Wafer lines rinse and dry their wafers after every wet step. We want to offer them a free-standing spin rinse dryer that one operator loads by hand, one cassette at a time.

1. Volume: 200 machines a year.
2. Load: one open cassette of 25 wafers, 100 mm across, always full, 0.6 kg in all. The cassette is 143 mm long, 126 wide at its opening, 146 over its flanges, 67 at its foot and 114 high.
3. Output: at least six dry cassettes an hour. The spin speed must reach 2,000 rpm. The operator sets times and speeds.
4. Cleanliness: water and gas must not pick up grease, rust or wear particles on their way to the wafers.
5. Services: deionised water at 1.7 to 2.1 bar, up to 8 L/min; nitrogen at 2.1 to 2.4 bar, up to 200 L/min; both in 9.53 mm tube. A 31.8 mm drain riser can be led in from behind. Power is one 120 V, 60 Hz, 15 A outlet.
6. Space: a bay 550 mm wide and 750 deep, doors shut, wheels turned any way, the machine's own cables included, house pipes not.
7. Loading: the opening's centre lies 950 to 1,200 mm above the floor. The door opens at least 110° and stays open. People lean on its handle with up to 150 N. The cassette must come to rest upright.
8. The door stays shut while the rotor turns, also after a power failure, but a dead machine must never trap wafers.
9. If the full rinse flow leaks inside, the machine must stop and live parts must stay dry.
10. Mass up to 90 kg. One person rolls it, and it must stand on a 5° ramp.
11. Factory cost below US$8,000; special tooling below US$15,000 in total.
12. We build process equipment, with machining, sheet metal, welding, plastics fabrication and electrical assembly in house. Regular suppliers cast, forge, mould, extrude, print, plate, heat-treat, wind springs and make circuit boards.

**Design reasoning**

**1. Keep the cassette on the spin axis**

The load's centre of mass decides the layout. A carousel that carries one cassette only 60 mm off its axis pulls 0.6 kg × 0.06 m × (209 rad/s)² = 1.6 kN at 2,000 rpm, so it needs a second cassette as counterweight. I put the single cassette along the axis. Its top corners then lie at a radius of 80 mm, which leads to a 180 mm rotor, a 200 mm mouth and a 208 mm bowl.

The axis is nearly horizontal and rises 10° toward the operator. The cassette leans toward its stop plate, and the door's weight keeps it shut, or wide open once it is past 90°. The mouth's centre is 1,070 mm above the floor.

The wafers sit 10 mm below the axis, so rotor and full load are balanced together. The load's own moment is 238 g × 10 mm + 360 g × 7 mm = 4,900 g mm.

**2. Find room for the motor**

A motor in line behind the spindle is simplest. Its 200 mm would push the rear posts and panel back by about 100 mm and make the machine some 770 mm deep, against 750 allowed. The motor therefore hangs under the bowl and drives by V-belt. A 373 W, 1,750 rpm motor with 72 and 50 mm pulleys gives 1,750 × 72/50 = 2,520 rpm.

The shaft runs in two 6205 bearings. It is hardened 17-4PH, which resists corrosion, is hard under the lip seal and is magnetic, as the magnetic-fluid seal behind the lip requires.

**3. Let the spinning head float**

Bowl, spindle and motor form one welded and bolted head on four rubber mounts. Bolted rigidly, it would pass every load's balance error into the frame. Rubber snubbers catch it after 2 mm of swing at its feet; the front plate has 3.5 mm to the shroud's sides. Rocking 2.2 mm down onto one moves the plate's top by 2.2 × 332 / 135 = 5.4 mm, so that gap must grow.

**4. Rinse and dry without rubbing parts in the lines**

- Eight nozzles at 18 mm pitch span 126 mm, more than the 114 mm from first wafer to last. At an estimated 0.75 L/min each they use 6 L/min.
- Spool valves would rub in the clean flow. I use three diaphragm valves in one PVDF block. Each spring is compressed 10.5 mm at 8 N/mm, so 84 N shuts the seat against about 54 N from the supply. Greased O-rings touch only pilot gas.
- Drying nitrogen passes a 0.2 µm filter, then a cartridge heater. Two 1.8 mm jets pass about 150 L/min. With 190 W that gas warms by 190 / (0.0029 kg/s × 1,040) = 63 K. Two blankets warm the bowl.
- Bowl and rotor are electropolished 316L. A plastic bowl would insulate the wafers from the blankets.

**5. Lock the door with gas**

A spring-locked latch could trap wafers in a dead machine, and an electromagnet would let go at once. An inflatable seal on the door unfolds into a 10° taper behind the mouth's throat. Its pilot needs current to inflate and vents without it, through a restrictor. I estimate 7 s of holding, against 5 s for the braking resistor to stop the rotor.

The door opens 135°. Leaning on its handle gives 150 N × 0.271 m = 41 N m. The hinge bar lands on the front plate at most 12 mm to the side of the hinge axis, so the stop pushes back with about 3.5 kN and each pin takes 1.7 kN. The pins are therefore 17-4PH aged to H900, and a 6 mm doubler backs the front plate.

**6. Stop upright**

When the rotor is nearly at rest, an air cylinder presses a roller into a heart-shaped cam on the shaft. The cam turns the rotor until the roller drops into its notch. This needs no servo motor.

**7. Keep water and current apart**

A polypropylene tub under the bowl drains through its own spout. A float switch cuts motor, gas heater and flow at 5 mm of water, and an overflow slot backs up the spout. A sloping roof separates the wet valves from the pilots and terminals. The controller sits low in the stand, under shelf and tub.

**8. Carry it on a stand that rolls**

The stand is 304 tube, 30 × 25 × 2 mm except for two cross rails; these and the head frame's tubes are 25 × 25 × 2 mm. If it rocks on two wheels at 90 kg, each takes 45 kg; the castors are rated at 60 kg. Turned inward, they still touch the floor 143 mm from the centreline.

That is too narrow for people who lean on the open door with 150 N. The leaning hinge lifts the handle's top to about 1,170 mm, where 736 N × 143 / 1,170 = 90 N would tip a 75 kg machine on its wheels. Four solid arms, 20 mm thick, therefore carry 50 mm screw-down feet 240 mm from the centreline, ahead of and behind the wheels' swing. A 10 mm steel plate of 6 kg between the base rails, with arms and feet, brings the machine to 85 kg. With its feet down it takes 834 N × 240 / 1,170 = 171 N.

Each castor has a pedal that locks wheel and swivel. The arms start at the ends of the base, so that a toe can reach the pedals from the front and from behind.

**9. Spend on pieces, not tools**

At 200 a year, moulded cladding would consume the tooling money. Most panels are routed or sawn from polypropylene sheet, then welded with hot air or screwed on. Steel plates are laser-cut. Only the valve diaphragm, at 600 a year, gets a mould of ours; the door seal is bought to size.

**Making**

- Frames: saw, drill, tap, TIG-weld, passivate.
- Bowl: laser-cut and roll the shell, turn the ring and seal adapter with stock left on, weld, bore both true on the finished weldment, electropolish.
- Rotor: laser-cut discs, turned rails, weld, electropolish, balance with a full cassette.
- Valves and manifolds: mill and drill from bar.
- Controller: laser-cut and folded 5052 aluminium.
- Bought: motor, belt, bearings, seals, heaters, pilots, cylinder, switches, castors, feet, fittings.

**Assembly**

1. Fit castors, feet and floor to the stand; bolt on the head frame.
2. Fit shelf, tub, drains, deck, mounts, snubbers and side panels.
3. Build the head on the bench, with spindle, rotor, drive, manifolds and door.
4. Lower it onto its mounts; fit the rear panel with valves and terminals.
5. Connect lines and wires; close the tub.
6. Fit cradle and controller, then shroud and access door.

**Check against the brief**

1. 200 a year: served by sheet, bar and bought parts.
2. Cassette: met cold; the pocket follows its outline with 0.5 mm of play a side, with rails and stop plate for its 143 mm. Warmed by 60 K, a PFA cassette outgrows the steel by some 146 × 60 × 0.00012 = 1.1 mm over its flanges, where it has 1.0 mm in all; the pocket must be widened there.
3. Speed: met, 2,520 rpm at rated motor speed. Times and speeds: met, on thumbwheels and knobs. Six dry cassettes an hour: to be tested.
4. Cleanliness: to be tested by particle count. A dry-running lip does rub on the shaft in the bowl's back wall, behind the rotor.
5. Tube and drain sizes: met, 9.53 and 31.8 mm. Flows: to be tested. Power is 375 + 580 + 450 + 25 = 1,430 W, or 11.9 A at unity power factor; the motor controller draws more than that suggests, so the current is to be tested; above 15 A, the blankets must pause while the motor runs.
6. Bay: met, 462 mm over turned castors, 530 mm over the feet, of 550, and about 670 mm deep over cables and rear feet, of 750.
7. Height and door angle: met, 1,070 mm (950 to 1,200) and 135° (at least 110°), where the door's own weight holds it open. The 150 N lean: met by the sum, 171 N with the feet screwed down; to be tested with the door open. With the feet raised, 834 N × 143 / 1,170 = 102 N may tip the machine, so they must be down wherever it is loaded. Hinge strength and stopping upright: to be tested; no sensor confirms the upright position. After a power failure it is missed: the cylinder gets no gas, so the rotor stops at any angle. May the operator then turn it by hand?
8. Door lock: missed in part, and its holding time is to be tested. I estimate 210 N of hold against 94 N of bowl pressure, so about 60 N at the handle could still pull it open. The door switch would then cut the drive. A spring-return bolt, driven by the seal's gas, must hold the door against 150 N at the handle until the rotor stands, also when the power fails, and a tool must free it if the restrictor clogs. Its place, its stroke and its catch on the door are to be worked out.
9. Leak: missed in part, and to be tested at full flow. The gas thermostats' tabs and the temperature controller's upward terminals lie open to a leaking water line, and the blankets stay live. Covers must be added, and the float switch must cut the blankets too. A hose and a clip for the spout, not in the model yet, must come in the box; the hose must lead to an open drain of its own.
10. Mass: estimated 85 kg, with ballast and feet; to be weighed. Rolling by one person: to be tested. Ramp: met. It does not tip: even with the centre of mass at axis height, 1,070 × tan 5° = 94 mm, inside 143. Nor does it roll off: it pulls with 834 N × sin 5° = 73 N. The two castors whose pedals trail toward whoever pushes carry about half the weight, and their locked rubber wheels grip with some 417 N × 0.5 = 210 N.
11. Cost and tooling: not costed; quotes, with any tooling for the door seal, must be summed before release. Sheet cladding and one small mould serve both.
12. Shop: met, apart from passivating, electropolishing and balancing, which the list does not name. Can the plater take on the first two, and may we add a balancing shop?

Trade-offs, still open:

- Spun empty, the rotor pulls 0.0049 kg m × (264 rad/s)² = 341 N, so it must never run without a full cassette. A vibration switch on the head must cut the motor; its level, and with it the type of switch, is to be found by test.
- Mount resonances are estimated at 475 to 1,420 rpm, and a 500 rpm rinse lies at their edge; its speed or the mounts must change.
- With a wheel blocked, about 110 N sideways at axis height tips the machine; push it low. For rolling, the feet are screwed up by 12 mm, as a 5° ramp rises 108 mm × tan 5° = 9 mm between wheel and far edge of the foot. A sideways tip then lands on the feet, 97 mm outside the wheels. Even a centre of mass at axis height has by then moved only 1,070 × 12 / 97 = 132 mm, inside 143, so the machine falls back when the push ends.
- There is no ioniser. The earth-leakage trip is built into the mains plug, so the outlet needs none; whether the heaters leak less than its 5 mA is to be tested.

Not yet in the model that follows:

- Holding up release: door bolt, vibration switch, leak covers, blanket cut-off, spout hose and clip, wider pocket, room for rocking.
- Also holding it up: the quotes, the choice of rinse speed or mounts, and the answers on turning the rotor by hand and on who finishes and balances.

design.py (build123d, millimetres) builds the pieces and their assembly, and ends with product, the parts list, where each made piece names the folder of its shop programs. Its other words: bodies: what moves as one, the first standing still; joins: how the copies of a body hold; joints: a tree, each at 0 in the pose drawn; stops: copies that meet at the end of a range; loops: pins that close a linkage; couples: gears, screws, belts and cables; springs: their two ends; order: each copy with the way it comes from, and how far; show: about six seconds of the product at work; along: threaded on before the wire is fixed; slings: cloth or cord fast to two bodies; bends: pressed aside as the other moves; yearly: how many are made in a year; spec: the ratings, loads, sizes and flows of such a product; drives: what moves each axis; tools: tool points with their payload; harnesses: wires and cables with their ends, holds and runs, cut to length. Part 1 of 7:

FILE: design.py
"""Single-chamber spin rinse dryer for one cassette of 100 mm wafers, on a wheeled stand."""

import math

from build123d import *


# Stand. x = 0 is the middle of the machine, y = 0 the front face of the posts.
HALF_W, DEPTH = 190, 430
STAND_W, STAND_H = 30, 25  # tube of the stand
TUBE, TUBE_R = 25, 3  # square tube of the head frame; corner radius of both tubes
TUBE_WALL, CAP_T = 2, 2
CASTOR_H, CASTOR_D, CASTOR_W, CASTOR_TRAIL = 100, 75, 25, 25  # with the wheels turned inward it still stands at 10 degrees
CASTOR_X, CASTOR_TURN = 168, 64
ARM_W, ARM_L, ARM_T, FOOT_AT = 52, 90, 20, (40, 58)  # the feet stand clear of the wheels' swing, and the arms clear of the brake pedals in front and behind
FOOT_D, FOOT_STEM, FOOT_L = 50, 12, 140  # drawn screwed down; for rolling they are raised by 12
BALLAST_L, BALLAST_T = 240, 10
BUSH_D, CASTOR_STEM, WELD_CHAMFER = 16, 10, 0.8
VENT_D = 3  # lets the air out of a tube that is welded shut
NUT_HOLE, NUT_HEAD = {4: 6, 5: 7}, 0.5  # blind rivet nuts M4 and M5 with a small countersunk head
BASE_HALF, BASE_FRONT = 200, -100
BASE_TOP = CASTOR_H + STAND_H
END_RAIL_Y = (BASE_FRONT + STAND_W / 2, DEPTH - STAND_W / 2)
FLOOR_RAIL_Y = (BASE_FRONT + 1.5 * STAND_W, 250)
CROSS_RAIL_Z, STAND_TOP = 638.5, 714
STAND_X = HALF_W - STAND_W / 2
STAND_INSIDE = 2 * (HALF_W - STAND_W)
FRAME_BOLT_Y, CRUSH_D, CRUSH_WALL = (160, 380), 12, 1.5
CRUSH_HOLE = CRUSH_D + 0.2
FRAME_WASHER_D, FRAME_WASHER_T = 21, 4  # DIN 7349: they bridge the sleeves' welds

# Head frame and cladding
THICK, THIN = 12, 6  # polypropylene sheet
POST_X, POST_Y, POST_TOP = HALF_W - TUBE / 2, (TUBE / 2, DEPTH - TUBE / 2), 1234
SHELF_Z, SHELF_SEAM, SEAM_VEE, STRIP_BACK = STAND_TOP + TUBE, 158, 1.5, 135
DECK_TOP, DECK_FRONT = 890, -143
DECK_Z = DECK_TOP - THICK
SIDE_FRONT, SIDE_TOP, SIDE_KNEE, SIDE_FOOT, SIDE_R = -173, 903, 399, -96, 12
SIDE_SCREW_Z, SIDE_SCREW_Y = (200, 560), (100, 330)
HOUSED, HOUSING_R, TONGUE_Y = 3, 2.5, (-125, -15)  # deck, shelf and door sill are let into the sides
KNEE_ANGLE = 16
FLOOR_T, FLOOR_FRONT, FLOOR_SCREW_X = 10, -63, 149
SILL_FRONT, STOP_H = -92, 82
SILL_BEVEL = (4, 9)  # behind the sill: the access door's foot has 3 of play, and tilts out by 17 degrees
SILL_SECTION = [(0, 0), (THICK, 0), (THICK, THICK - SILL_BEVEL[1]), (THICK - SILL_BEVEL[0], THICK), (0, THICK)]
SHIM_T, SHIM_W, SHIM_L = 1.5, 14, 18  # shroud, deck and tub clear the welded frame by a shim on each side
TUB_HALF, TUB_Z = 128, 758
TUB_H = DECK_Z - TUBE - TUB_Z
TUB_SCREW_Y, TUB_SCREW_Z = (70, 280), 845
CURB_H, COVER_PLAY, COVER_CLEAT, COVER_CLEAT_Z = 20, 0.3, (34, 48), 788  # the tub's front comes off for the motor's brushes
TUB_COVER_SCREW_Y, TUB_COVER_SCREW_Z = 32, (798, 826)
HATCH_AT, HATCH_SIZE, HATCH_SCREW_Z, HATCH_W, HATCH_SILL = (62, 819), (114, 80), 25, 86, 785  # x and z, in the tub's back; it opens up to the cross rail, in line with the motor's clamp screws
OVERFLOW, OVERFLOW_Z, OVERFLOW_LIP = (104, 6), 770, (114, 20)  # with the spout blocked, this slot passes all the rinse water before it reaches the motor
LEAK_SWITCH_X, LEAK_SWITCH_SIZE, LEAK_SWITCH_LIFT, LEAK_SWITCH_SCREWS = -9, (24, 24, 26), 1, ((-6, 34), (6, 34))  # on the tub's back; it opens at a depth of 5
BEARER_X, BEARER_W, BEARER_H, BEARER_T = TUB_HALF + SHIM_T, 30, 40, 4
MOUNT_X, MOUNT_Y, MOUNT_D, MOUNT_H = 143, (42, 238), 25, 20
FOOT_Z = DECK_Z + MOUNT_H
SNUBBER_X, SNUBBER_Y, SNUBBER_D, SNUBBER_NOSE, SNUBBER_H, SNUBBER_SLEEVE = 135, -15, 22, 10, 14, (6, 4.2)  # under the cheeks' feet
SNUBBER_SHOULDER, SNUBBER_HOLE = 5, SNUBBER_NOSE + 4  # the settled head swings 2 each way before it meets them
SHROUD_HALF, SHROUD_T, SHROUD_TOP, SHROUD_FRONT, DECK_SILL_H = HALF_W - TUBE - SHIM_T, 5, 1238, -58, 10
SHROUD_LEAN = 9.5
SHROUD_SCREW_Y, SHROUD_SCREW_Z, KEY_HOLE = (100, 330), POST_TOP - CAP_T - TUBE / 2, 9
REAR_SCREW_Z = (915, 1055, 1195)
DRAIN_X, DRAIN_Y, HOSE_END = -72, 358, 352
HOSE_OD, HOSE_ID = 41.3, 31.8  # 1 1/4 inch drain hose
DRAIN_BOX_D, DRAIN_BOX_H, SPIGOT_L, SPIGOT_BORE, GROMMET_HOLE = 90, 52, 55, 25, 44
LEAK_AT, LEAK_D, LEAK_WALL, LEAK_BEND, LEAK_Z, LEAK_END, LEAK_FALL = (70, 355), 32, 2.9, 48, 686, 465, 3  # passes all the rinse water at a depth of 9
TUB_SOCKET_X, TUB_SOCKET_Z = (-14, -62), 836  # power and control, high in the tub's back and under the cross rail
MOTOR_TIE_Y, MOTOR_PLUG = (88, 250), (-110, 169, 860)  # the motor's plug hangs between two ties on the left bearer, behind the tub's cover
DECK_SADDLES = {"left deck": (-132, 355, 90), "right deck": (146, 362, -90), "deck earth": (130, 335, -90)}
SOCKET_THREAD, SOCKET_H, SOCKET_BACK = 20, 22, -16  # M23 panel sockets
INSULATOR_D, INSULATOR_COLLAR = 16, (18, 4)  # the collar is caught in the shell
CONTACT_RINGS = {"Power": ((5.5, 7), (0, 1)), "Control": ((6, 12), (3, 6), (0, 1))}  # radius and number
TIE_Z, TIE_MOUNT_H = (490, 450, 255), 5  # cable ties on the rear posts
SADDLE_HOLE, SADDLE_PILOT = 8, 2.3  # from the tie, on a mount that is screwed to polypropylene
PLUG_AT, PLUG_H, PLUG_L = (40, 394), 44, 70  # the mains plug lies on the floor panel

# Head. Its frame: origin on the rotor axis in the front plate's face, y up the plate, z toward the operator.
TILT, AXIS_Y, AXIS_Z = 10, -21, 1070.5
HEAD = Pos(0, AXIS_Y, AXIS_Z) * Rot(90 - TILT, 0, 0)
PLATE_T = 4
PLATE_HALF, PLATE_TOP, PLATE_FOOT = 155, 161, -168  # 3.5 clear of the shroud's sides, and of the sill once the mounts have settled by 0.8
BUTTON_X, BUTTON_Y, BUTTON_TRAVEL = 126, -135, 3
LAMPS = ((-136, 153), (-136, 137.5), (-136, 122), (-97, 153))
BUMPERS, BUMPER_D = [(-149.5, y) for y in (-52, 52)], 8
BUMPER_H, BUMPER_STEM, BUMPER_SEAT, BUMPER_SUNK = 3, 3, 9, 2.2  # sunk, so that the door can squeeze them by 0.8 at most
SEAL_TUBE_HOLE, TUBE_BUSH_HOLE = (-139, -93), 6.5
TUBE_BUSH_L, TUBE_SLANT, TUBE_SLANT_Z, SEAL_TUBE_BEND = 9, 45, -11, 18  # the seal tube passes the plate aslant, with half of its turn on each side
DOOR_SWITCH_X = 118
MOUTH_D, RING_PROUD, RING_LIP = 200, 2, 8
RING_DEPTH, RING_THROAT, RING_TAPER = 15, (-3, -2), 10  # behind its throat the bore widens, so that the seal draws the door shut
BOWL_D, BOWL_WALL, BOWL_BACK = 208, 2, -206
TROUGH_R, TROUGH_Y = 18, -114
DRAIN_D, DRAIN_WALL, DRAIN_BEND, DRAIN_END = 31.75, 1.6, 64, 790
OUTLET_Y = TROUGH_Y - TROUGH_R + DRAIN_D / 2 - DRAIN_WALL
CHEEK_X, CHEEK_TOP, CHEEK_EAR = 102, -70, -45
CHEEK_SCREW_Y = (-55, -80)
FRAME_EARTH_X, BOWL_EARTH, EARTH_TIE_Y = 112, (195, 22), 258  # earth studs on the rear cross rail and the right cheek
RAIL_TIE_X = 45  # on the rear cross rail, above the way of the key
CHEEK_TIE_Y, CHEEK_TIE_Z = (258, 175, 65), 20  # the front plate's wires run along the left cheek
PLATE_TIES = ((-117, -55, 90), (-117, 85, 90), (-50, 147, 0), (70, 140, -20), (137, 50, -90), (137, -60, -90))  # x, y and heading
HEATER_TIES, HOSE_TIE, HEATER_CHEEK_TIE = ((70, 10, 135), (-18, 52, 180), (-75, 5, 240)), (-82, -14, 255), (240, 52)  # on the motor plate and the right cheek
WATER_ANGLE, GAS_ANGLE = -30, 30  # manifolds at one and eleven o'clock
PAD_R, PAD_Z, PAD_W, PAD_L, PAD_T = 103, -104, 30, 170, 12
PAD_WINDOW_W = PAD_W + 0.2
NOZZLE_STEP, NOZZLE_MIDDLE = 18, -10.5  # the row is centred on the wafers, with one nozzle before the first and one behind the last
NOZZLE_Y = [NOZZLE_MIDDLE + NOZZLE_STEP * (k - 3.5) for k in range(8)]
GAS_SCREWS, WATER_SCREWS = ([(x, middle + k * step) for x in (-10.5, 10.5) for k in (-1, 0, 1)] for middle, step in ((0, 57), (NOZZLE_MIDDLE, 3 * NOZZLE_STEP)))
NOZZLE_HOLE, NOZZLE_WELL = 11, (15, 9.5)  # each nozzle hangs free in a well that drains into the bowl
GAS_HOLE, GAS_JET_Y, GAS_INLET_Y, GAS_STAT_Y = 5, (-70, -38), 67, (-28, 28)
GAS_ORIFICE = 1.8  # two of them meter 135 to 150 L/min at 2.1 to 2.4 bar
SHEATH_C = 200  # held at the cartridge's hot end, with or without flow: it then gives 140 to 190 W, and gas of 85 C
HEAT_CONTROL_AT, HEAT_CONTROL_W, HEAT_CONTROL_H = (-72, -66), 50, 22  # on the motor plate's dry side
HEAT_CONTROL_POLES = [(5 * k - 17.5, HEAT_CONTROL_W / 2, 14) for k in range(6)]  # line, load, neutral twice, thermocouple
WATER_H, GAS_H = 22, 28
NOZZLE_RING, JET_RING, RING_CORD, RING_SEAT = 11, 8, 2, 1.5  # O-rings under the manifolds, squeezed by a quarter
WATER_BORE, GAS_BORE, LONG_BORE_Z, WATER_BORE_L, GAS_BORE_L = 10, 11.5, 12, 163, 158
NOZZLE_D, NOZZLE_L, NOZZLE_FLATS, NOZZLE_BORE, ORIFICE = 10, 12, 8, 4.5, 1.6
NOZZLE_THREAD, NOZZLE_PITCH, NOZZLE_STEM, NOZZLE_NECK = 8, 1, 7, (6.7, 1.5)
CORE_SEAT, CORE_HEAD, CORE_SHANK, CORE_SLOT, CORE_TWIST = -8, 2, (2, 8), (1, 1.2), 45
BLANKET_L, BLANKET_ARC, BLANKET_T, BLANKET_DROP = 152, 106, 1.5, 6  # 152 x 197

# Door
DOOR_D, DOOR_LEFT, DOOR_RIGHT, WINDOW_D, DOOR_SCREW = 280, -131, 126, 178, 79
DOOR_EDGE = 3  # radius of the ring's rim and bevel of its window
CARRIER_D, PLUG_D, PLUG_END = 250, 195, -16
CHANNEL_D, CHANNEL_Z, SEAL_D = 181, (-13, -3), 196  # relaxed, the seal swings 1 clear of the throat
SEAL_WALL, SEAL_FOLD, SEAL_LOBE_R = 0.8, (3, 5), 1.6  # width and depth of the fold in its crown
SEAL_FEED_ANGLE, SEAL_FEED_R, SEAL_FEED_Z, SEAL_FEED_D, SEAL_RISER_D = 215, 94.5, 6.5, 2.5, 2
SEAL_STEM, SEAL_STEM_L, STEM_SOCKET, STEM_BEAD, STEM_LINER = 2.8, 6, 3, 3.3, (1.8, 1.4)  # the stem slides into its socket and seals on two beads, round a steel liner
BARB_THREAD, BARB_HEX, BARB_L = 5, 3, 7
SEAL_TUBE_D = 4
MAGNET_D, MAGNET_SEAT = 6, 6.1  # as long as wide; shut in under the door plate
PANE_D, PANE_T, PANE_CORD, PANE_GLAND = 188, 3, 3, 2.4  # the window's O-ring is squeezed by a fifth
CARRIER_SCREW_R, CARRIER_SCREW_STEP, CARRIER_SCREW_HOLE = 102, 30, 4.3  # with eight more screws under the door ring, that squeeze stays at 15% or more as the carrier creeps
DOOR_PLATE_Z, DOOR_PLATE_T = 12, 4
DOOR_RING_Z = DOOR_PLATE_Z + DOOR_PLATE_T
BAR_W, BAR_HALF = 12, 71
HINGE_X, HINGE_Z, HINGE_BAR_Z, CREST_BEVEL, BLOCK_L, BLOCK_H = -139, 18, (10, 39), 1.5, 13, 26
HINGE_PIN_L, ADJUSTER_L = 20, 18  # the pins' threads; both stand out of their blocks, the lower one for its jam nut
HINGE_PIN, HINGE_JOURNAL, HINGE_SEAT, HINGE_GAP, HINGE_BUSH_L = 8, 6, 8, 1.2, 12
PIN_SLOT = (1.5, 1.6)  # width and depth
TENON, TONGUE = (8, 11), (96, 3)  # they locate the hinge blocks and the door plate for welding
DOUBLER_W, DOUBLER_L, DOUBLER_T = 18, 178, 6  # behind the front plate, under both hinge blocks
TENON_L = PLATE_T + DOUBLER_T + 3
DOOR_OPEN = 135
HANDLE_W, HANDLE_H, HANDLE_LEG = 13, 34, 12

# Rotor
ROTOR_TURN, ROTOR_D, ROTOR_T, ROTOR_FRONT, ROTOR_BEVEL = 20, 180, 6, -20, 2
ROTOR = HEAD * Rot(0, 0, ROTOR_TURN)
CASSETTE_L, CASSETTE_IN_RING, STOP_T = 143, 5, 4  # on the stop plate, a 25-slot cassette still lies so far in the front ring
WAFER_D, WAFER_DROP, WAFER_PLAY = 100, 10, 1.5  # with its flat on the rod a wafer's mass is still 5.6 or more short of the axis, so 400 rpm seat it in its slot
LOAD = ((238, -WAFER_DROP), (360, -7))  # grams and height of the centre of mass: 25 wafers, and their open-topped PFA cassette
LOAD_Y = sum(grams * y for grams, y in LOAD) / sum(grams for grams, _ in LOAD)
RAIL_L = CASSETTE_L + STOP_T - CASSETTE_IN_RING
ROTOR_BACK = ROTOR_FRONT - ROTOR_T - RAIL_L
POCKET = [(37, 50), (63.5, 50), (63.5, 27), (73.5, 23), (73.5, -26), (56.5, -26), (47.5, -42.5), (37, -47), (34, -65)]
POCKET_CROWN, POCKET_R, STOP_TOP, STOP_OPENING = 61.5, 3.5, 40, (43, 29)
POCKET_CHAMFER, RAIL_CORNERS = 0.8, (2, 7)  # the rails lie in these corners of the pocket
RAIL_D, ROD_D, SLEEVE_WALL, SLEEVE_GRIP, ROD_TOP = 10, 6, 1, 0.09, 80
ROD_Y = WAFER_D / 2 - WAFER_DROP + WAFER_PLAY + SLEEVE_WALL + ROD_D / 2
SLEEVE_START, SLEEVE_SLIT, SLEEVE_WRAP = 4, 2.5, 35  # from the back disc; width; degrees round the rod's bend
RAIL_PIN, RAIL_PIN_L = 7, 2.5  # the rails' ends are turned down and located in ring and disc
FLANGE_RAIL_D, FLANGE_RAIL_PIN, FLANGE_RAIL_X = 8, 5, 58  # two more rails lie over the cassette's flanges, and carry it when it is inverted
ROD_BEND, ROD_HOLE = 10, ROD_D + 0.2
STOP_SCREWS = ((22, 31), (-22, -31))
BALANCE_D, BALANCE_R, BALANCE_STEP, BALANCE_DEPTH = 8.5, 79.5, 11, 2
BALANCE_FRONT, BALANCE_BACK = 2, 3  # so many holes leave under 60 g mm in each plane with that load
ROTOR_PCD, ROTOR_BOLT_ANGLES = 62, (0, 90, 180, 280)  # one is out of step, so that the rotor fits only upright to the cam

# Spindle and drive
HUB_FACE = ROTOR_BACK - ROTOR_T
HUB_L, HUB_D, PILOT_D, PILOT_H = 30, 40, 36, 4
DRIVE_PLATE_D, DRIVE_PLATE_T, WASHER_RECESS = 80, 12, 28
ADAPTER_D, ADAPTER_BACK, SEAL_ID, SEAL_OD = 110, -230, 30, 47
ADAPTER_PILOT, ADAPTER_BORE, BOWL_SEAL_W, SEAL_GAP = 60, 36, 7, 4
WEEP_D, WEEP_THREAD, WEEP_Z, WEEP_RETURN = 2.5, 5, -BOWL_SEAL_W - SEAL_GAP / 2, (-20, -27)  # between the two seals, and in the drain's lid
BEARING_ID, BEARING_OD, BEARING_W = 25, 52, 15  # 6205
SHAFT_END_D, NOSE_L, SHAFT_SCREW, SHAFT_TAP = 20, 18, 8, 18
BEARING_SEAT, HUB_SEAT, SHAFT_WAIST, UNDERCUT_L = 25.01, SHAFT_END_D - 0.02, 24.5, 2.5  # seats k5 and g6, undercut DIN 509 E
HUB_UNDERCUT = (19.5, 1.8)  # diameter and length, for the grinding wheel
CIRCLIP_T, CIRCLIP_GROOVE, CIRCLIP_SLOT = 2, 55, 2.15  # DIN 472
HOUSING_D, HOUSING_BACK, FLANGE_T, FLANGE_PCD, HOUSING_PCD = 80, -296, 10, 94, 66
MOTOR_PLATE_T, MOTOR_PLATE_TOP, BELT_TAKE_UP = 12, 64, 12
DRIVE_Z = HOUSING_BACK - MOTOR_PLATE_T
MOTOR_X, MOTOR_Y, MOTOR_D, MOTOR_L = 45, -189.5, 114, 200
MOTOR_TURN = -20  # so that a straight key passes hatch, pulley and belt to the two clamp screws
GUIDE_D, GUIDE_L, GUIDE_HEAD, GUIDE_PLAY = 8, 6, (13, 5.5), 0.1  # the lower two are shoulder screws, which slide and are never undone
JACK_AT, JACK_SIZE, JACK_Z, JACK_L, JACK_BOLTS = (MOTOR_X, -122), (34, 12, 15), 8, 30, ((-11, 0), (11, 0))  # over the motor's flange
MOTOR_FLANGE, PULLEY_SPACER_D, PULLEY_SPACER_L = 105, 20, 3  # on its spacer the pulley stands 1 past the shaft's end, so that the washer clamps it
BRUSH_TURN = -15  # from the motor's x: both brushes come out clear of trough and tub
MOTOR_PILOT, MOTOR_PCD, MOTOR_SHAFT = 70, 85, 14  # IEC 71 B14 face
MOTOR_RECESS, MOTOR_OPENING = 3, 36
BELT_SPAN, BELT_ANGLE = math.hypot(MOTOR_X, MOTOR_Y), math.degrees(math.atan2(MOTOR_Y, MOTOR_X))
MOTOR = HEAD * Pos(MOTOR_X, MOTOR_Y, HOUSING_BACK) * Rot(0, 0, MOTOR_TURN)
ROTOR_PULLEY, MOTOR_PULLEY, PULLEY_L, PULLEY_W = 50, 72, 31, 16
BELT_W, BELT_H, BELT_PITCH_H, BELT_FLANK = 10, 6, 2, 20  # section Z
GROOVE_W, GROOVE_DEPTH, GROOVE_ANGLE = 8.5, 11, 34  # ISO 4183 Z: datum width, depth and angle
CAM_Z = HOUSING_BACK - PULLEY_L
CAM_R, CAM_ARM, CAM_LOW, CAM_L, NOTCH_R = 26, 3, 22, 29, 10  # the roller's 235 N on this arm give 0.7 N m or more, against a drag of 0.3 to 0.4
CAM_FACE, CAM_T, CAM_HUB, CAM_HUB_Y, CAM_HOLE, CAM_HOLE_R = -6, 10, 37, 2.5, 11, 24
RAM_BORE, RAM_ROD, RAM_W, RAM_L, RAM_SQUARE = 32, 12, 47, 69, 32.5  # ISO 21287
BRACKET_SCREW_X, RAM_PORT = 15, (RAM_W / 2, 0, 8 - RAM_L)
DISC_Z, DISC_D, DISC_T, DISC_SLOTS = CAM_Z - CAM_L, 70, 2, 30
PIVOT_X, LEVER_Y, LEVER_Z, LEVER_T, RAM_X, RAM_STROKE = -56, 44, -344, 8, 40, 25
LEVER_W, LEVER_EYE, LEVER_BUSH, POST_D = 14, 20, (12, 8), 18
ROLLER_D, ROLLER_BOSS, CLEVIS_W, CLEVIS_H, CLEVIS_PIN_D = 16, (8, 3.5), 12, 16, 5
ROLLER_DROP = LEVER_Y - CAM_LOW - ROLLER_D / 2
ROLLER_ARM = math.hypot(PIVOT_X, ROLLER_DROP)
RAM_SEATED = ROLLER_DROP * (PIVOT_X - RAM_X) / PIVOT_X  # the roller lies in the notch with 1 of the stroke in hand
RAM_Z = LEVER_Z - LEVER_T / 2
BRACKET_T, SENSOR_X = 10, -47
RAM = HEAD * Pos(RAM_X, MOTOR_PLATE_TOP + BRACKET_T, RAM_Z) * Rot(90, 0, 0)

# Valves and lines, on the rear panel
LINE_D, LINE_BORE = 9.53, 6.35  # 3/8 inch tube
G14, G14_PITCH, G18, G18_PITCH = 13.16, 1.337, 9.73, 0.907  # G1/4 and G1/8 ports
VALVE_Z, VALVE_X, VALVE_LIFT = 1195, (-45, 0, 45), 2  # dry, purge, rinse
VALVES = Pos(0, DEPTH, VALVE_Z) * Rot(90, 0, 0)
BLOCK_HALF, BLOCK_T, GALLERY_Z, FEED_Y, OUT_Y = 70, 40, 18, -13, 10
BLOCK_Y, WAY_D, FEED_D, CROSS_D, BLOCK_THREAD_L = (-28, 22), 7, 8, 6, 15
PURGE_ORIFICE = 2.5  # meters the purge to 145 to 160 L/min
CHAMBER_D, CHAMBER_H, SEAT_D, SEAT_H, RING_RECESS = 28, 9, 9, 2, (33, 4)
DIAPHRAGM_T, DIAPHRAGM_HUB, DIAPHRAGM_SQUEEZE, FOLD_ROOM = 0.8, 12, 0.4, (22, 3)  # the fold rolls in a room of the bonnet, so wide and so high
STEM_BUTTON, STEM_NECK, STEM_STEP = 9, 6.5, 1.5  # the diaphragm snaps over it; neck, button and the rubber under it are a step high each
BONNET_WEEP_D, BONNET_WEEP = 1.5, (8, 2.2)  # x and z
BONNET_W, BONNET_H, VALVE_CAP_T, BONNET_SCREW, BLOCK_SCREW_X = 42, 26, 8, 16, 22
BONNET_SPIGOT, BONNET_FLOOR, BONNET_PORT_Z = 2.5, 10, 6
STEM_D, PISTON_D, PISTON_Z, PISTON_PLAY, LEAD_IN = 10, 32, (13, 21), 0.1, 1.2
STEM_GROOVE, PISTON_GROOVE = (7.4, 2, 5.2), (28.5, 2.8, 17)  # root, width and middle; these O-rings seal only the pilot gas, squeezed by an eighth and filmed with PFPE grease
SPRING_D, SPRING_WIRE, SPRING_COILS, SPRING_FREE, SPRING_Z = 16, 1.8, 4, 26.5, (16, 32)  # 84 N shut and 100 N open, against 54 N of 2.4 bar on the diaphragm
INLET_X, INLET_Z, INLET_H, CHECK_VALVE_L, FILTER_L = -135, 960, 40, 30, 130
REGULATOR_X, REGULATOR_Z, REGULATOR_L, REGULATOR_PORT_Z = -70, 1022, 48, 17  # for the door seal
GAUGE_PORT = (0, 12, REGULATOR_PORT_Z)  # on the regulator's outlet side, for the seal switch
SEAL_TUBE_END, UNION_L, PUSH_IN, PUSH_FITTING_L, SEAL_LINE_TIE = -52, 32, 12, 16, (220, 50)
PILOT_X, PILOT_Z, PILOT_SOCKET = 95, 1060, (-46, -17, 34)
TERMINAL_X, TERMINAL_Z, TERMINAL_RAIL_L, TERMINAL_SCREW_X, RAIL_PILLAR_L = 41, 945, 204, 95, 50  # the rail stands on two pillars, with the clamp screws toward the back
TERMINAL_WINDOW, TERMINAL_COVER = (168, 96), (178, 124)  # in the rear panel, for driver and fingers
TERMINAL_COVER_SCREWS = [(x, y) for x in (-70, 70) for y in (-55, 55)]
HAT_W, HAT_H, HAT_CROWN, HAT_T = 35, 7.5, 27, 1  # top-hat rail IEC 60715
TERMINAL_W, TERMINAL_H, TERMINAL_D, TERMINAL_ENTRY, PARTITION_T, END_STOP_W = 5.2, 47.7, 49.5, 25, 2.2, 6
VENTS, VENT_L, VENT_W = ((-85, 943, 5), (-85, 1098, 8)), 44, 6  # x, z and number of slots
PANEL_SADDLES = {"front loom": (-75, 990, 0), "hose 1": (136, REGULATOR_Z, 180), "hose 2": (70, REGULATOR_Z, 180), "pressure": (2, 1060, 130), "heaters": (146, 980, -90)}  # x, z and heading
PILOT_FEED, PILOT_PITCH = (-46, 20, 12), 16
SEAL_EXHAUST = (2 * PILOT_PITCH, -20, 12)  # its restrictor keeps the seal on the bowl ring for 7 s after a loss of power; the rotor stops in 5
DRIP_X, DRIP_Z, DRIP_REACH, DRIP_FALL, DRIP_HOLE = (-28, 146), 1093, 64, 10, 4  # a roof between the wet valves and all the panel's electrics
BANK_TO_ROOF = 14  # of each pilot hose
FITTING_L, FITTING_SOCKET, ELBOW_H = 28, 14, 16
INLET_FITTING_L = 44  # its hexagon stands 10 out of the rear panel, for a second spanner

# Controller. Its frame: origin in the middle of the panel's face, y up the panel, z toward the operator.
PANEL_LEAN, PANEL_W, PANEL_H, PANEL_T = 32, 280, 98, 3
PANEL = Pos(0, -56, 405.5) * Rot(90 - PANEL_LEAN, 0, 0)
PANEL_SCREWS = [(x, y) for x in (-133, 133) for y in (-41.5, 41.5)]
DISPLAY, METER, RESET = (-75.5, 25), (27.5, 26), (-116, 26)
CONTROL_AXIS_Z, RESET_TRAVEL = -4, 1.5  # thumbwheels and paddles turn behind the panel's face
TIMER_X, TIMER_Y, TIMER_LAMP_Y, WHEEL_PITCH = (-91, -60), -18, 3, 8
KNOB_X, KNOB_Y = (8, 46), -18
SWITCH_X, SWITCH_Y, FUSE_X, FUSE_Y = 103, (-21.5, 29), (89, 117), 2
CASE_W, CASE_H, CASE_L, CASE_T, CASE_LIP = 250, 88, 230, 1.5, 13
STUD_X, STUD_Y = (-100, 0, 70), -36
COVER_SCREW_Y, COVER_SCREW_Z = (40, 218), 8
TOP_SCREW = (21, 12)
TOP_STUD_X, TOP_STUD_Y = (-30, -10), 33
RESISTOR_AT, RESISTOR_HOLES, RESISTOR_LUG = (-15, -22), ((-19.85, -10.7), (19.85, 10.7)), (33, 8)
SOCKET_X, GLAND_X, GLAND_Y = (25, -25), 70, 15  # power and control
WALL_EARTHS, FLOOR_EARTHS, PANEL_EARTH = ((105, GLAND_Y), (49, 33)), ((82, 121), (68, 55)), (68, 12)  # cord, power socket; supply, panel
TRAY_TIES = {"cord": (103, 95, -90), "feed": (78, 92, 120), "feed left": (42, 118, 168)}  # x, y and heading
SWITCH_DEPTH, SWITCH_TAB, FUSE_DEPTH, FUSE_TAB_Y = 24, (8, 4), 40, (-3, 4)
DISPLAY_DEPTH, METER_DEPTH, TIMER_DEPTH, TIMER_TAIL, RESET_DEPTH, TIMER_LAMP_DEPTH, XH_H = 28, 40, 30, 7, 16, 12, 7
BOARD_T, BOARD_R, BOARD_HOLE, STANDOFF_H = 1.6, 2, 3.2, 8
LOGIC_SIZE, LOGIC_AT, LOGIC_HOLES = (110, 60), (-65, 78), [(x, y) for x in (-50, 0, 50) for y in (-25, 25)]
RELAY_SIZE, RELAY_AT, RELAY_HOLES = (130, 100), (-55, 162), [(x, y) for x in (-60, 60) for y in (-45, 0, 45)]
RIBBON_X = -90
SPEED_UNIT_AT, SUPPLY_AT = (66, 174), (30, 62)
UNIT_BOARD_Z, UNIT_TABS, REFERENCE_TABS = 10, [(-25, 11 * k - 25) for k in range(4)], [(6 * k - 8, -36) for k in range(3)]
SUPPLY_PITCH, SUPPLY_SCREW_Z = 7.62, 15
SUPPLY_SCREWS = [(32, SUPPLY_PITCH * (k - 2) - 3.5) for k in range(5)]  # L, N, earth, minus, plus
TRAY = PANEL * Pos(0, -CASE_H / 2, -PANEL_T) * Rot(-90, 0, 0)  # underside of the tray, y toward its back
SPEED_UNIT, SUPPLY = TRAY * Pos(*SPEED_UNIT_AT, CASE_T), TRAY * Pos(*SUPPLY_AT, CASE_T) * Rot(0, 0, 90)
CRADLE_HALF, CRADLE_T, CRADLE_FRONT, CRADLE_BACK, APRON_H = 138, 10, -54, 215, 83
CRADLE_X, CRADLE_Z = CRADLE_HALF - CRADLE_T / 2, BASE_TOP + FLOOR_T
ROOF_W, ROOF_FRONT, ROOF_L, ROOF_Z = 310, 10, 32, 433
APRON_SCREW_X, APRON_SCREW_Z, CLEAT_H = 72, 13, 25
CRADLE_BACK_H = 180
CORD_D, HANK_R, HANK_ALONG = 8, 62, 120  # the spare cord lies coiled behind the roof
HANK_TIE_ANGLE = 112  # it is tied to two saddles on the cradle's sloping edge

# Access door. Its frame: origin in the middle of the outer top edge, y into the door, z up it.
ACCESS_W, ACCESS_UPPER, ACCESS_LOWER = 378, 497, 286
ACCESS_WINDOW, ACCESS_WINDOW_Z, ACCESS_PANE = (206, 198), -372, (236, 222)
ACCESS_SCREWS = [(x, ACCESS_WINDOW_Z + z) for x in (-111, 111) for z in (-90, 90)]
LATCH_X, LATCH_Z, LATCH_PIVOT = 152, -95, (4, 27)
PAWL_REACH, PAWL_FACE, PAWL_STUD, PAWL_NUT, PAWL_NUT_Y = 54, -14, 5, (8, 4), (32, 42)  # the pawl ends in a threaded stud with two nuts
PAWL_POCKET = 8  # under the deck: the pawl enters by 5, and 3 are left for the bent door's scatter
ACCESS_YAW, ACCESS_LEAN, ACCESS_TOUCH = 59, 13, -100

# Circuit: the nets of each plug, from pin 1 onward
PILOT_NETS = ("DRY", "PURGE", "RINSE", "UPRIGHT", "INFLATE")  # the bank's stations from the left, for its pins and its tube ports alike
PILOT_PORTS = {net: (PILOT_PITCH * k, *PILOT_FEED[1:]) for k, net in enumerate(PILOT_NETS, -2)}
LAMP_NETS = ("HEAT LAMP", "SEAL LAMP", "RUN LAMP")
SWITCH_NETS = ("START", "STOP", "DOOR", "PRESSURE")
COMMANDS = (*PILOT_NETS, "RUN", "BOWL", "GAS")
BCD_NETS = ("BCD 1", "BCD 2", "BCD 4", "BCD 8")
FEED_PINS = ("HEAT L", "HEAT N", "DRIVE L", "DRIVE N")
UNIT_PINS = ("DRIVE N", "DRIVE N", "DRIVE L", "UNIT L", "ARMATURE", "MOTOR-")
LOAD_PINS = ("MOTOR-", "MOTOR-", "MOTOR+", "BRAKE", "BOWL HEAT", "GAS HEAT", "HEAT N")
POWER_PINS = ("MOTOR+", "PE", "MOTOR-", "GAS HEAT", "BOWL HEAT", "HEAT N")
CONTROL_PINS = ("+5V", "SPEED", "0V", "+24V", *LAMP_NETS, *SWITCH_NETS, "+24V", *PILOT_NETS)
RIBBON_PINS = ("0V", *[f"{net} IN" for net in SWITCH_NETS], "SPEED", "0V", "+5V", *[f"{net} OUT" for net in COMMANDS], "0V", "+24V", "+24V", "+24V")
SUPPLY_PINS = ("+24V", "0V")
TIMER_PINS = [(*[f"{step} {weight} S" for weight in (100, 10, 1)], *BCD_NETS) for step in ("RINSE", "DRY")]
INDICATOR_PINS = ("+5V", "RINSE LED", "+5V", "DRY LED", "RESET", "0V", "+5V", "0V", "CLOCK", "DATA")
METER_PINS = ("+5V", "METER")
KNOB_PINS = ("REF LOW", "RINSE SET", "REF HIGH", "REF LOW", "DRY SET", "REF HIGH")
REFERENCE_PINS = ("REF LOW", "SPEED SET", "REF HIGH")
# The terminals in the head, from the left, by what leaves them upward. Like neighbours are bridged; the earth terminals meet in the rail.
TERMINAL_ROWS = {"front": ("+5V", "SPEED", "0V", "0V", "+24V", *LAMP_NETS, "START", "STOP", "DOOR"), "leak": ("DOOR",), "pressure": ("TUB DRY", "PRESSURE"), "pilots": ("PRESSURE", "+24V", *PILOT_NETS),
                 "heaters": ("GAS HEAT", "BOWL HEAT", "BOWL HEAT", "HEAT N", "HEAT N", "HEAT N"), "earth": ("PE",) * 4}
TERMINAL_ROW, TERMINAL_NET = zip(*[(row, net) for row, nets in TERMINAL_ROWS.items() for net in nets])

COARSE = {3: 0.5, 4: 0.7, 5: 0.8, 6: 1, 8: 1.25, 10: 1.5, 12: 1.75, G14: G14_PITCH, G18: G18_PITCH}
FLAT_HEAD = 2.24  # an ISO 10642 head, in thread diameters
INSERT_HOLE = {3: 4, 4: 5}  # heat-set inserts M3 and M4

UP = (Align.CENTER, Align.CENTER, Align.MIN)
DOWN = (Align.CENTER, Align.CENTER, Align.MAX)
X, Y, Z = Vector(1, 0, 0), Vector(0, 1, 0), Vector(0, 0, 1)
SIDES = (-1, 1)


def sin(degrees):
    return math.sin(math.radians(degrees))


def cos(degrees):
    return math.cos(math.radians(degrees))


def tan(degrees):
    return math.tan(math.radians(degrees))


def spot(frame, x=0, y=0, z=0):
    """A point of a module's frame, in the machine's frame."""
    return (frame * Pos(x, y, z)).position


def way(frame, direction):
    return spot(frame, *direction) - spot(frame)


def facing(point, axis, x_dir=None):
    """A place whose z points along axis."""
    return Plane(origin=point, z_dir=axis, x_dir=x_dir).location


def placed(piece, places):
    return [place * piece for place in places]


def at(frame, points, z=0, axis=Z):
    """Places at the points (x, y) of a frame's plane z, each with its own z along axis."""
    return [frame * facing((x, y, z), axis, X) for x, y in points]


def headed(frame, x, y, heading):
    """A place on a frame's plane, with its x turned to the heading."""
    return frame * Pos(x, y) * Rot(0, 0, heading)


def corners(pcd, turn=0):
    """Four places on a bolt circle, from 45 degrees."""
    return [(pcd / 2 * cos(a + turn), pcd / 2 * sin(a + turn)) for a in range(45, 360, 90)]


def outline(points, plane=Plane.XY):
    """A sketch through the points; a third number rounds that corner."""
    with BuildSketch(plane, mode=Mode.PRIVATE) as sketch:
        with BuildLine():
            Polyline(*[p[:2] for p in points], close=True)
        make_face()
        for p in points:
            if len(p) == 3:
                fillet(sketch.vertices().sort_by_distance((p[0], p[1], 0))[0], p[2])
    return sketch.sketch


def half_section(points):
    """The section (radius, z) of a turned piece."""
    return outline(points, Plane.XZ)


def drill(d, depth, along, *mouths):
    with Locations(*[facing(m, along) for m in mouths]):
        Cylinder(d / 2, depth, align=UP, mode=Mode.SUBTRACT)


def passage(d, depth, along, *mouths):
    """A drilling with its 118 degree point, where it steps down or meets another."""
    drill(d, depth, along, *mouths)
    with Locations(*[facing(Vector(m) + along * depth, along) for m in mouths]):
        Cone(d / 2, 0, d / 2 / tan(59), align=UP, mode=Mode.SUBTRACT)


def port(thread, depth, along, *mouths):
    """A tapped port; its tap drill goes two pitches deeper."""
    drill(thread, depth, along, *mouths)
    passage(round(thread - COARSE[thread], 1), depth + 2 * COARSE[thread], along, *mouths)


def lead_in(d, *mouths):
    """30 degrees at the top of a bore that an O-ring enters."""
    with Locations(*mouths):
        Cone(d / 2, d / 2 + LEAD_IN * tan(30), LEAD_IN, align=DOWN, mode=Mode.SUBTRACT)


def countersink(thread, along, *mouths):
    """For ISO 10642 heads."""
    with Locations(*[facing(m, along) for m in mouths]):
        Cone(FLAT_HEAD * thread / 2, thread / 2, 0.62 * thread, align=UP, mode=Mode.SUBTRACT)


def boss(d, height, along, *feet):
    with Locations(*[facing(f, along) for f in feet]):
        Cylinder(d / 2, height, align=UP)


def block(xs, ys, zs, mode=Mode.ADD):
    with Locations((sum(xs) / 2, sum(ys) / 2, sum(zs) / 2)):
        Box(abs(xs[1] - xs[0]), abs(ys[1] - ys[0]), abs(zs[1] - zs[0]), mode=mode)


def tabs(size, zs, *places, mode=Mode.ADD):
    """Terminal tabs or solder lugs that stand along z."""
    for x, y in places:
        block((x - size[0] / 2, x + size[0] / 2), (y - size[1] / 2, y + size[1] / 2), zs, mode)


def hexagon(across_flats, z=0):
    with BuildSketch(Plane.XY.offset(z), mode=Mode.PRIVATE) as sketch:
        RegularPolygon(across_flats / 2, 6, major_radius=False)
    return sketch.sketch


def rounded(width, height, radius, at=(0, 0), plane=Plane.XY):
    with BuildSketch(plane, mode=Mode.PRIVATE) as sketch:
        with Locations(at):
            RectangleRounded(width, height, radius)
    return sketch.sketch


def ring(outside, bore, length):
    with BuildPart() as part:
        Cylinder(outside / 2, length, align=UP)
        drill(bore, length, Z, (0, 0, 0))
    return part.part


def slab(width, length, thickness):
    with BuildPart() as part:
        Box(width, length, thickness, align=UP)
    return part.part


def bent(points, radius, outside, bore=0):
    """Rod or tube through the points, measured from the first."""
    points = [Vector(p) - Vector(points[0]) for p in points]
    with BuildPart() as part:
        with BuildLine() as path:
            FilletPolyline(*points, radius=radius)
        with BuildSketch(Plane(origin=points[0], z_dir=points[1])):
            Circle(outside / 2)
            if bore:
                Circle(bore / 2, mode=Mode.SUBTRACT)
        sweep(path=path.wire())
    return part.part


def mirrored(piece):
    with BuildPart() as part:
        add(piece)
        mirror(about=Plane.YZ, mode=Mode.REPLACE)
    return part.part


# ---------------------------------------------------------------- frames


def frame_tube(width, height, length, along=Y, holes=(), nuts=(), vent=False):
    """Sawn tube along z from 0, drilled from one side. holes: (diameter, z) through both walls; nuts: (thread, z) of rivet nuts."""
    face = Vector(-along.X * width / 2, -along.Y * height / 2, 0)
    with BuildPart() as tube:
        with BuildSketch():
            RectangleRounded(width, height, TUBE_R)
            RectangleRounded(width - 2 * TUBE_WALL, height - 2 * TUBE_WALL, TUBE_R - TUBE_WALL, mode=Mode.SUBTRACT)
        extrude(amount=length)
        for d, z in holes:
            drill(d, 2 * face.length, along, face + Z * z)
        for thread, z in nuts:
            with Locations(facing(face + Z * z, -along)):
                CounterSinkHole(NUT_HOLE[thread] / 2, NUT_HOLE[thread] / 2 + NUT_HEAD, TUBE_WALL, 90)
        if vent:
            drill(VENT_D, TUBE_WALL, along, face + Z * length / 2)
    return tube.part


def tube_cap(width, height):
    with BuildPart() as cap:
        extrude(rounded(width, height, TUBE_R), CAP_T)
    return cap.part


def make_base_end_rail():
    half = BASE_HALF - CAP_T
    return frame_tube(STAND_W, STAND_H, 2 * half, holes=[(BUSH_D, half + s * CASTOR_X) for s in SIDES], vent=True)


def make_base_side_rail():
    return frame_tube(STAND_W, STAND_H, DEPTH - BASE_FRONT - 2 * STAND_W, vent=True)


def make_floor_rail():
    return frame_tube(STAND_W, STAND_H, STAND_INSIDE, -Y, nuts=[(5, STAND_INSIDE / 2 + s * FLOOR_SCREW_X) for s in SIDES])


def make_stand_cross_rail():
    return frame_tube(TUBE, TUBE, STAND_INSIDE, vent=True)


def make_stand_post():
    return frame_tube(STAND_W, STAND_H, STAND_TOP - STAND_H - BASE_TOP, -X, nuts=[(4, z - BASE_TOP) for z in SIDE_SCREW_Z])


def make_stand_top_rail():
    tube = frame_tube(STAND_W, STAND_H, DEPTH - 2 * CAP_T, -X, vent=True)
    with BuildPart() as rail:
        add(tube)
        drill(CRUSH_HOLE, STAND_H, -Y, *[(POST_X - STAND_X, STAND_H / 2, y - CAP_T) for y in FRAME_BOLT_Y])
    return rail.part


def make_stand_cap():
    return tube_cap(STAND_W, STAND_H)


def make_ballast():
    return slab(STAND_INSIDE, BALLAST_L, BALLAST_T)


def make_foot_arm():
    """Origin on the end rail's cap, x outward, y away from the middle of the stand."""
    near, far = -STAND_W / 2, ARM_L - STAND_W / 2
    with BuildPart() as arm:
        extrude(outline([(0, near), (ARM_W, near, 10), (ARM_W, far, 10), (0, far, 10)]), ARM_T / 2, both=True)
        drill(FOOT_STEM, ARM_T, Z, (*FOOT_AT, -ARM_T / 2))
    return arm.part


def make_levelling_foot():
    """Turned by a key in the top of its stem; origin on the floor."""
    r, stem = FOOT_D / 2, FOOT_STEM / 2
    with BuildPart() as foot:
        revolve(half_section([(0, 0), (r, 0), (r, 4), (9, 10), (stem, 10), (stem, FOOT_L), (0, FOOT_L)]), Axis.Z)
        extrude(hexagon(6, FOOT_L), -5, mode=Mode.SUBTRACT)
    return foot.part


def welded_bush(outside, bore, length):
    """Its chamfers take the welds, which are dressed flush."""
    with BuildPart() as bush:
        Cylinder(outside / 2, length, align=UP)
        chamfer(bush.edges().filter_by(GeomType.CIRCLE), WELD_CHAMFER)
        drill(bore, length, Z, (0, 0, 0))
    return bush.part


def make_castor_bush():
    return welded_bush(BUSH_D - 0.1, CASTOR_STEM, STAND_H)


def make_crush_sleeve():
    """Welded through a rail, so that the frame bolt can't flatten it"""
    return welded_bush(CRUSH_D, CRUSH_D - 2 * CRUSH_WALL, TUBE)


def make_front_post():
    return frame_tube(TUBE, TUBE, POST_TOP - CAP_T - STAND_TOP)


def make_rear_post():
    return frame_tube(TUBE, TUBE, POST_TOP - CAP_T - STAND_TOP, -Y, nuts=[(4, z - STAND_TOP) for z in REAR_SCREW_Z])


def make_post_cap():
    return tube_cap(TUBE, TUBE)


def make_foot_rail():
    return frame_tube(TUBE, TUBE, DEPTH - 2 * TUBE, holes=[(CRUSH_HOLE, y - TUBE) for y in FRAME_BOLT_Y], vent=True)


def make_deck_rail():
    return frame_tube(TUBE, TUBE, DEPTH - 2 * TUBE, -X, nuts=[(4, y - TUBE) for y in SIDE_SCREW_Y])


def make_top_rail():
    """The shroud's screws pass through its outer wall and bear on the inner one."""
    tube = frame_tube(TUBE, TUBE, DEPTH - 2 * TUBE, -X, holes=[(4.5, y - TUBE) for y in SHROUD_SCREW_Y])
    with BuildPart() as rail:
        add(tube)
        drill(KEY_HOLE, TUBE_WALL, -X, *[(TUBE / 2, 0, y - TUBE) for y in SHROUD_SCREW_Y])
    return rail.part


def make_head_cross_rail():
    return frame_tube(TUBE, TUBE, 2 * (HALF_W - TUBE), vent=True)


def make_right_bearer():
    """Angle that carries two mounts and one side of the tub; origin at the front end of its heel."""
    section = [(0, 0), (BEARER_W, 0), (BEARER_W, -BEARER_T), (BEARER_T, -BEARER_T), (BEARER_T, -BEARER_H), (0, -BEARER_H)]
    with BuildPart() as bearer:
        extrude(outline(section, Plane.XZ), DEPTH - 2 * TUBE, dir=Y)
        drill(6.6, BEARER_T, -Z, *[(MOUNT_X - BEARER_X, y - TUBE, 0) for y in MOUNT_Y])
        drill(4, BEARER_T, X, *[(0, y - TUBE, TUB_SCREW_Z - DECK_Z) for y in TUB_SCREW_Y])
    return bearer.part


def make_left_bearer():
    return mirrored(make_right_bearer())


def make_castor_head():
    with BuildPart() as head:
        revolve(half_section([(0, 25), (4, 25), (5, 24), (5, 0), (22, 0, 2.5), (22, -5), (6, -5), (6, -7.9), (8.5, -7.9), (8.5, -9.9), (0, -9.9)]), Axis.Z)
    return head.part


def make_castor_fork():
    top, axle, hub, sheet = -5.2, CASTOR_D / 2 - CASTOR_H, CASTOR_W + 4, 2.5
    with BuildPart() as fork:
        with BuildSketch(Plane.XY.offset(top)):
            Circle(22)
            Rectangle(31, hub + 2 * sheet)
            Circle(6.1, mode=Mode.SUBTRACT)
        extrude(amount=-sheet)
        leg = [(-15.5, top), (15.5, top), (CASTOR_TRAIL + 17, axle - 11, 9), (CASTOR_TRAIL - 6, axle - 11, 9), (-15.5, top - 10)]
        for s in SIDES:
            extrude(outline(leg, Plane.XZ.offset(s * (hub + sheet) / 2)), sheet / 2, both=True)
            boss(13.6, 3.2, s * Y, (CASTOR_TRAIL, s * (hub / 2 + sheet), axle))
        boss(8, hub, Y, (CASTOR_TRAIL, -hub / 2, axle))
        block((10, 60), (-15, 15), (-14, -11))  # brake pedal, released; it stays within the wheel's swing
    return fork.part


def make_castor_wheel():
    r, w = CASTOR_D / 2, CASTOR_W / 2
    side = [(4.1, w + 1.8), (9, w + 1.8), (9, w / 2), (28, w / 2), (28, w), (r, w, 5)]
    with BuildPart() as wheel:
        revolve(half_section(side + [(p[0], -p[1], *p[2:]) for p in side[::-1]]), Axis.Z)
    return wheel.part


# ---------------------------------------------------------------- cladding

SIDE_SCREWS = [(y, z) for y in POST_Y for z in SIDE_SCREW_Z] + [(y, DECK_TOP - TUBE / 2) for y in SIDE_SCREW_Y]

HOUSINGS = [*[(TONGUE_Y[1] - TONGUE_Y[0] + 2 * HOUSING_R, t + 0.2, (sum(TONGUE_Y) / 2, z + t / 2 - BASE_TOP)) for z, t in ((DECK_Z, THICK), (SHELF_Z, THIN))],
            (THICK + 0.2, 2 * (THICK + HOUSING_R), (SILL_FRONT + THICK / 2, 0))]
CRADLE_SLOPE = math.degrees(math.atan2(CRADLE_Z + CRADLE_BACK_H - ROOF_Z, CRADLE_BACK - ROOF_FRONT - ROOF_L))
HANK = Pos(-CRADLE_X, ROOF_FRONT + ROOF_L, ROOF_Z) * Rot(CRADLE_SLOPE, 0, 0) * Pos(-(HANK_R + SADDLE_HOLE) * cos(HANK_TIE_ANGLE), HANK_ALONG, 0)
HANK_SADDLES = {name: (HANK_R * cos(angle), HANK_R * sin(angle), angle - 90) for name, angle in (("hank front", -HANK_TIE_ANGLE), ("hank rear", HANK_TIE_ANGLE))}
SADDLE_FACES = ((facing((0, DEPTH, 0), -Y, X), PANEL_SADDLES), (Pos(0, 0, DECK_TOP), DECK_SADDLES), (HANK, HANK_SADDLES))
SADDLES = {name: headed(face, *place) for face, places in SADDLE_FACES for name, place in places.items()}


def saddle_pilots(names, thickness, origin):
    """For the screws of these tie saddles, in a piece that stands at the origin"""
    for name in names:
        drill(SADDLE_PILOT, thickness, way(SADDLES[name], -Z), spot(SADDLES[name], 0, SADDLE_HOLE) - Vector(origin))


def make_right_side_panel():
    """Origin at the foot of the front post, on its inner face."""
    top, knee = SIDE_TOP - BASE_TOP, SIDE_KNEE - BASE_TOP
    with BuildPart() as side:
        extrude(outline([(SIDE_FOOT, 0), (DEPTH, 0), (DEPTH, top, SIDE_R), (SIDE_FRONT, top, SIDE_R), (SIDE_FRONT, knee)], Plane.YZ), THICK, dir=X)
        drill(4.5, THICK, X, *[(0, y, z - BASE_TOP) for y, z in SIDE_SCREWS])
        for width, height, middle in HOUSINGS:
            extrude(rounded(width, height, HOUSING_R, middle, Plane.YZ), HOUSED, mode=Mode.SUBTRACT)
    return side.part


def make_left_side_panel():
    return mirrored(make_right_side_panel())


def make_liner():
    return slab(THICK, -DECK_FRONT - 2, DECK_Z - SHELF_Z - THIN)


def tongue(x):
    """The corners of a tongue on the edge at x, for a side panel's housing."""
    front, back = TONGUE_Y
    return [(x, front + 2, 5), (x + HOUSED, front + 6), (x + HOUSED, back - 6), (x, back - 2, 5)]


def make_deck():
    neck = SHROUD_HALF
    right = [(HALF_W, DECK_FRONT), *tongue(HALF_W), (HALF_W, 0), (neck, 0, TUBE_R), (neck, DEPTH)]
    with BuildPart() as deck:
        extrude(outline(right + [(-p[0], *p[1:]) for p in right[::-1]]), THICK, dir=Z)
        extrude(rounded(2 * (TUB_HALF - THIN), DEPTH - 2 * TUBE, 8, (0, DEPTH / 2)), THICK, mode=Mode.SUBTRACT)
        drill(MOUNT_D + 5, THICK, Z, *[(s * MOUNT_X, y, 0) for s in SIDES for y in MOUNT_Y])
        drill(4, THICK, Z, *[(s * SNUBBER_X, SNUBBER_Y, 0) for s in SIDES])
        saddle_pilots(DECK_SADDLES, THICK, (0, 0, DECK_Z))
        for s in SIDES:  # pockets for the latch pawls
            extrude(rounded(24, 26, 4, (s * LATCH_X, DECK_FRONT + 19)), PAWL_POCKET, mode=Mode.SUBTRACT)
    return deck.part


def make_deck_sill():
    return slab(2 * (SHROUD_HALF - SHROUD_T) - 0.4, THICK, DECK_SILL_H)


def make_shelf():
    with BuildPart() as shelf:
        block((-SHELF_SEAM, SHELF_SEAM), (DECK_FRONT + 2, DEPTH), (0, THIN))
        chamfer(shelf.edges().filter_by(Axis.Y).group_by(Axis.Z)[-1], SEAM_VEE)  # vee for the weld
        drill(HOSE_OD + 24, THIN, Z, (DRAIN_X, DRAIN_Y, 0))
        drill(LEAK_D + 8, THIN, Z, (*LEAK_AT, 0))
    return shelf.part


def make_right_shelf_strip():
    width = HALF_W - SHELF_SEAM
    with BuildPart() as strip:
        extrude(outline([(0, STRIP_BACK), (0, DECK_FRONT + 2), (width, DECK_FRONT + 2), *tongue(width), (width, STRIP_BACK)]), THIN, dir=Z)
        chamfer(strip.edges().filter_by(Axis.Y).group_by(Axis.Z)[-1].sort_by(Axis.X)[0], SEAM_VEE)
        extrude(rounded(2 * TUBE + 4, TUBE + 4, 5, (width, TUBE / 2)), THIN, mode=Mode.SUBTRACT)
    return strip.part


def make_left_shelf_strip():
    return mirrored(make_right_shelf_strip())


def make_floor():
    screws = [(s * FLOOR_SCREW_X, y, FLOOR_T) for s in SIDES for y in FLOOR_RAIL_Y]
    with BuildPart() as floor:
        block((0.5 - STAND_INSIDE / 2, STAND_INSIDE / 2 - 0.5), (FLOOR_FRONT, DEPTH), (0, FLOOR_T))
        drill(5.5, FLOOR_T, -Z, *screws)
        countersink(5, -Z, *screws)
    return floor.part


def make_door_sill():
    with BuildPart() as sill:
        extrude(outline(SILL_SECTION, Plane.YZ), HALF_W + HOUSED, both=True)
    return sill.part


def make_door_stop():
    """The access door's lower leaf lies against its slanted face."""
    lean = STOP_H * tan(KNEE_ANGLE)
    with BuildPart() as stop:
        extrude(outline([(0, 0), (THICK, 0), (THICK - lean, STOP_H), (-lean, STOP_H)], Plane.YZ), THICK / 2, both=True)
    return stop.part


HATCH = facing((HATCH_AT[0], DEPTH, HATCH_AT[1]), Y, X)
LEAK_SWITCH = facing((LEAK_SWITCH_X, DEPTH - THIN, TUB_Z + THIN + LEAK_SWITCH_LIFT), -Y, X)
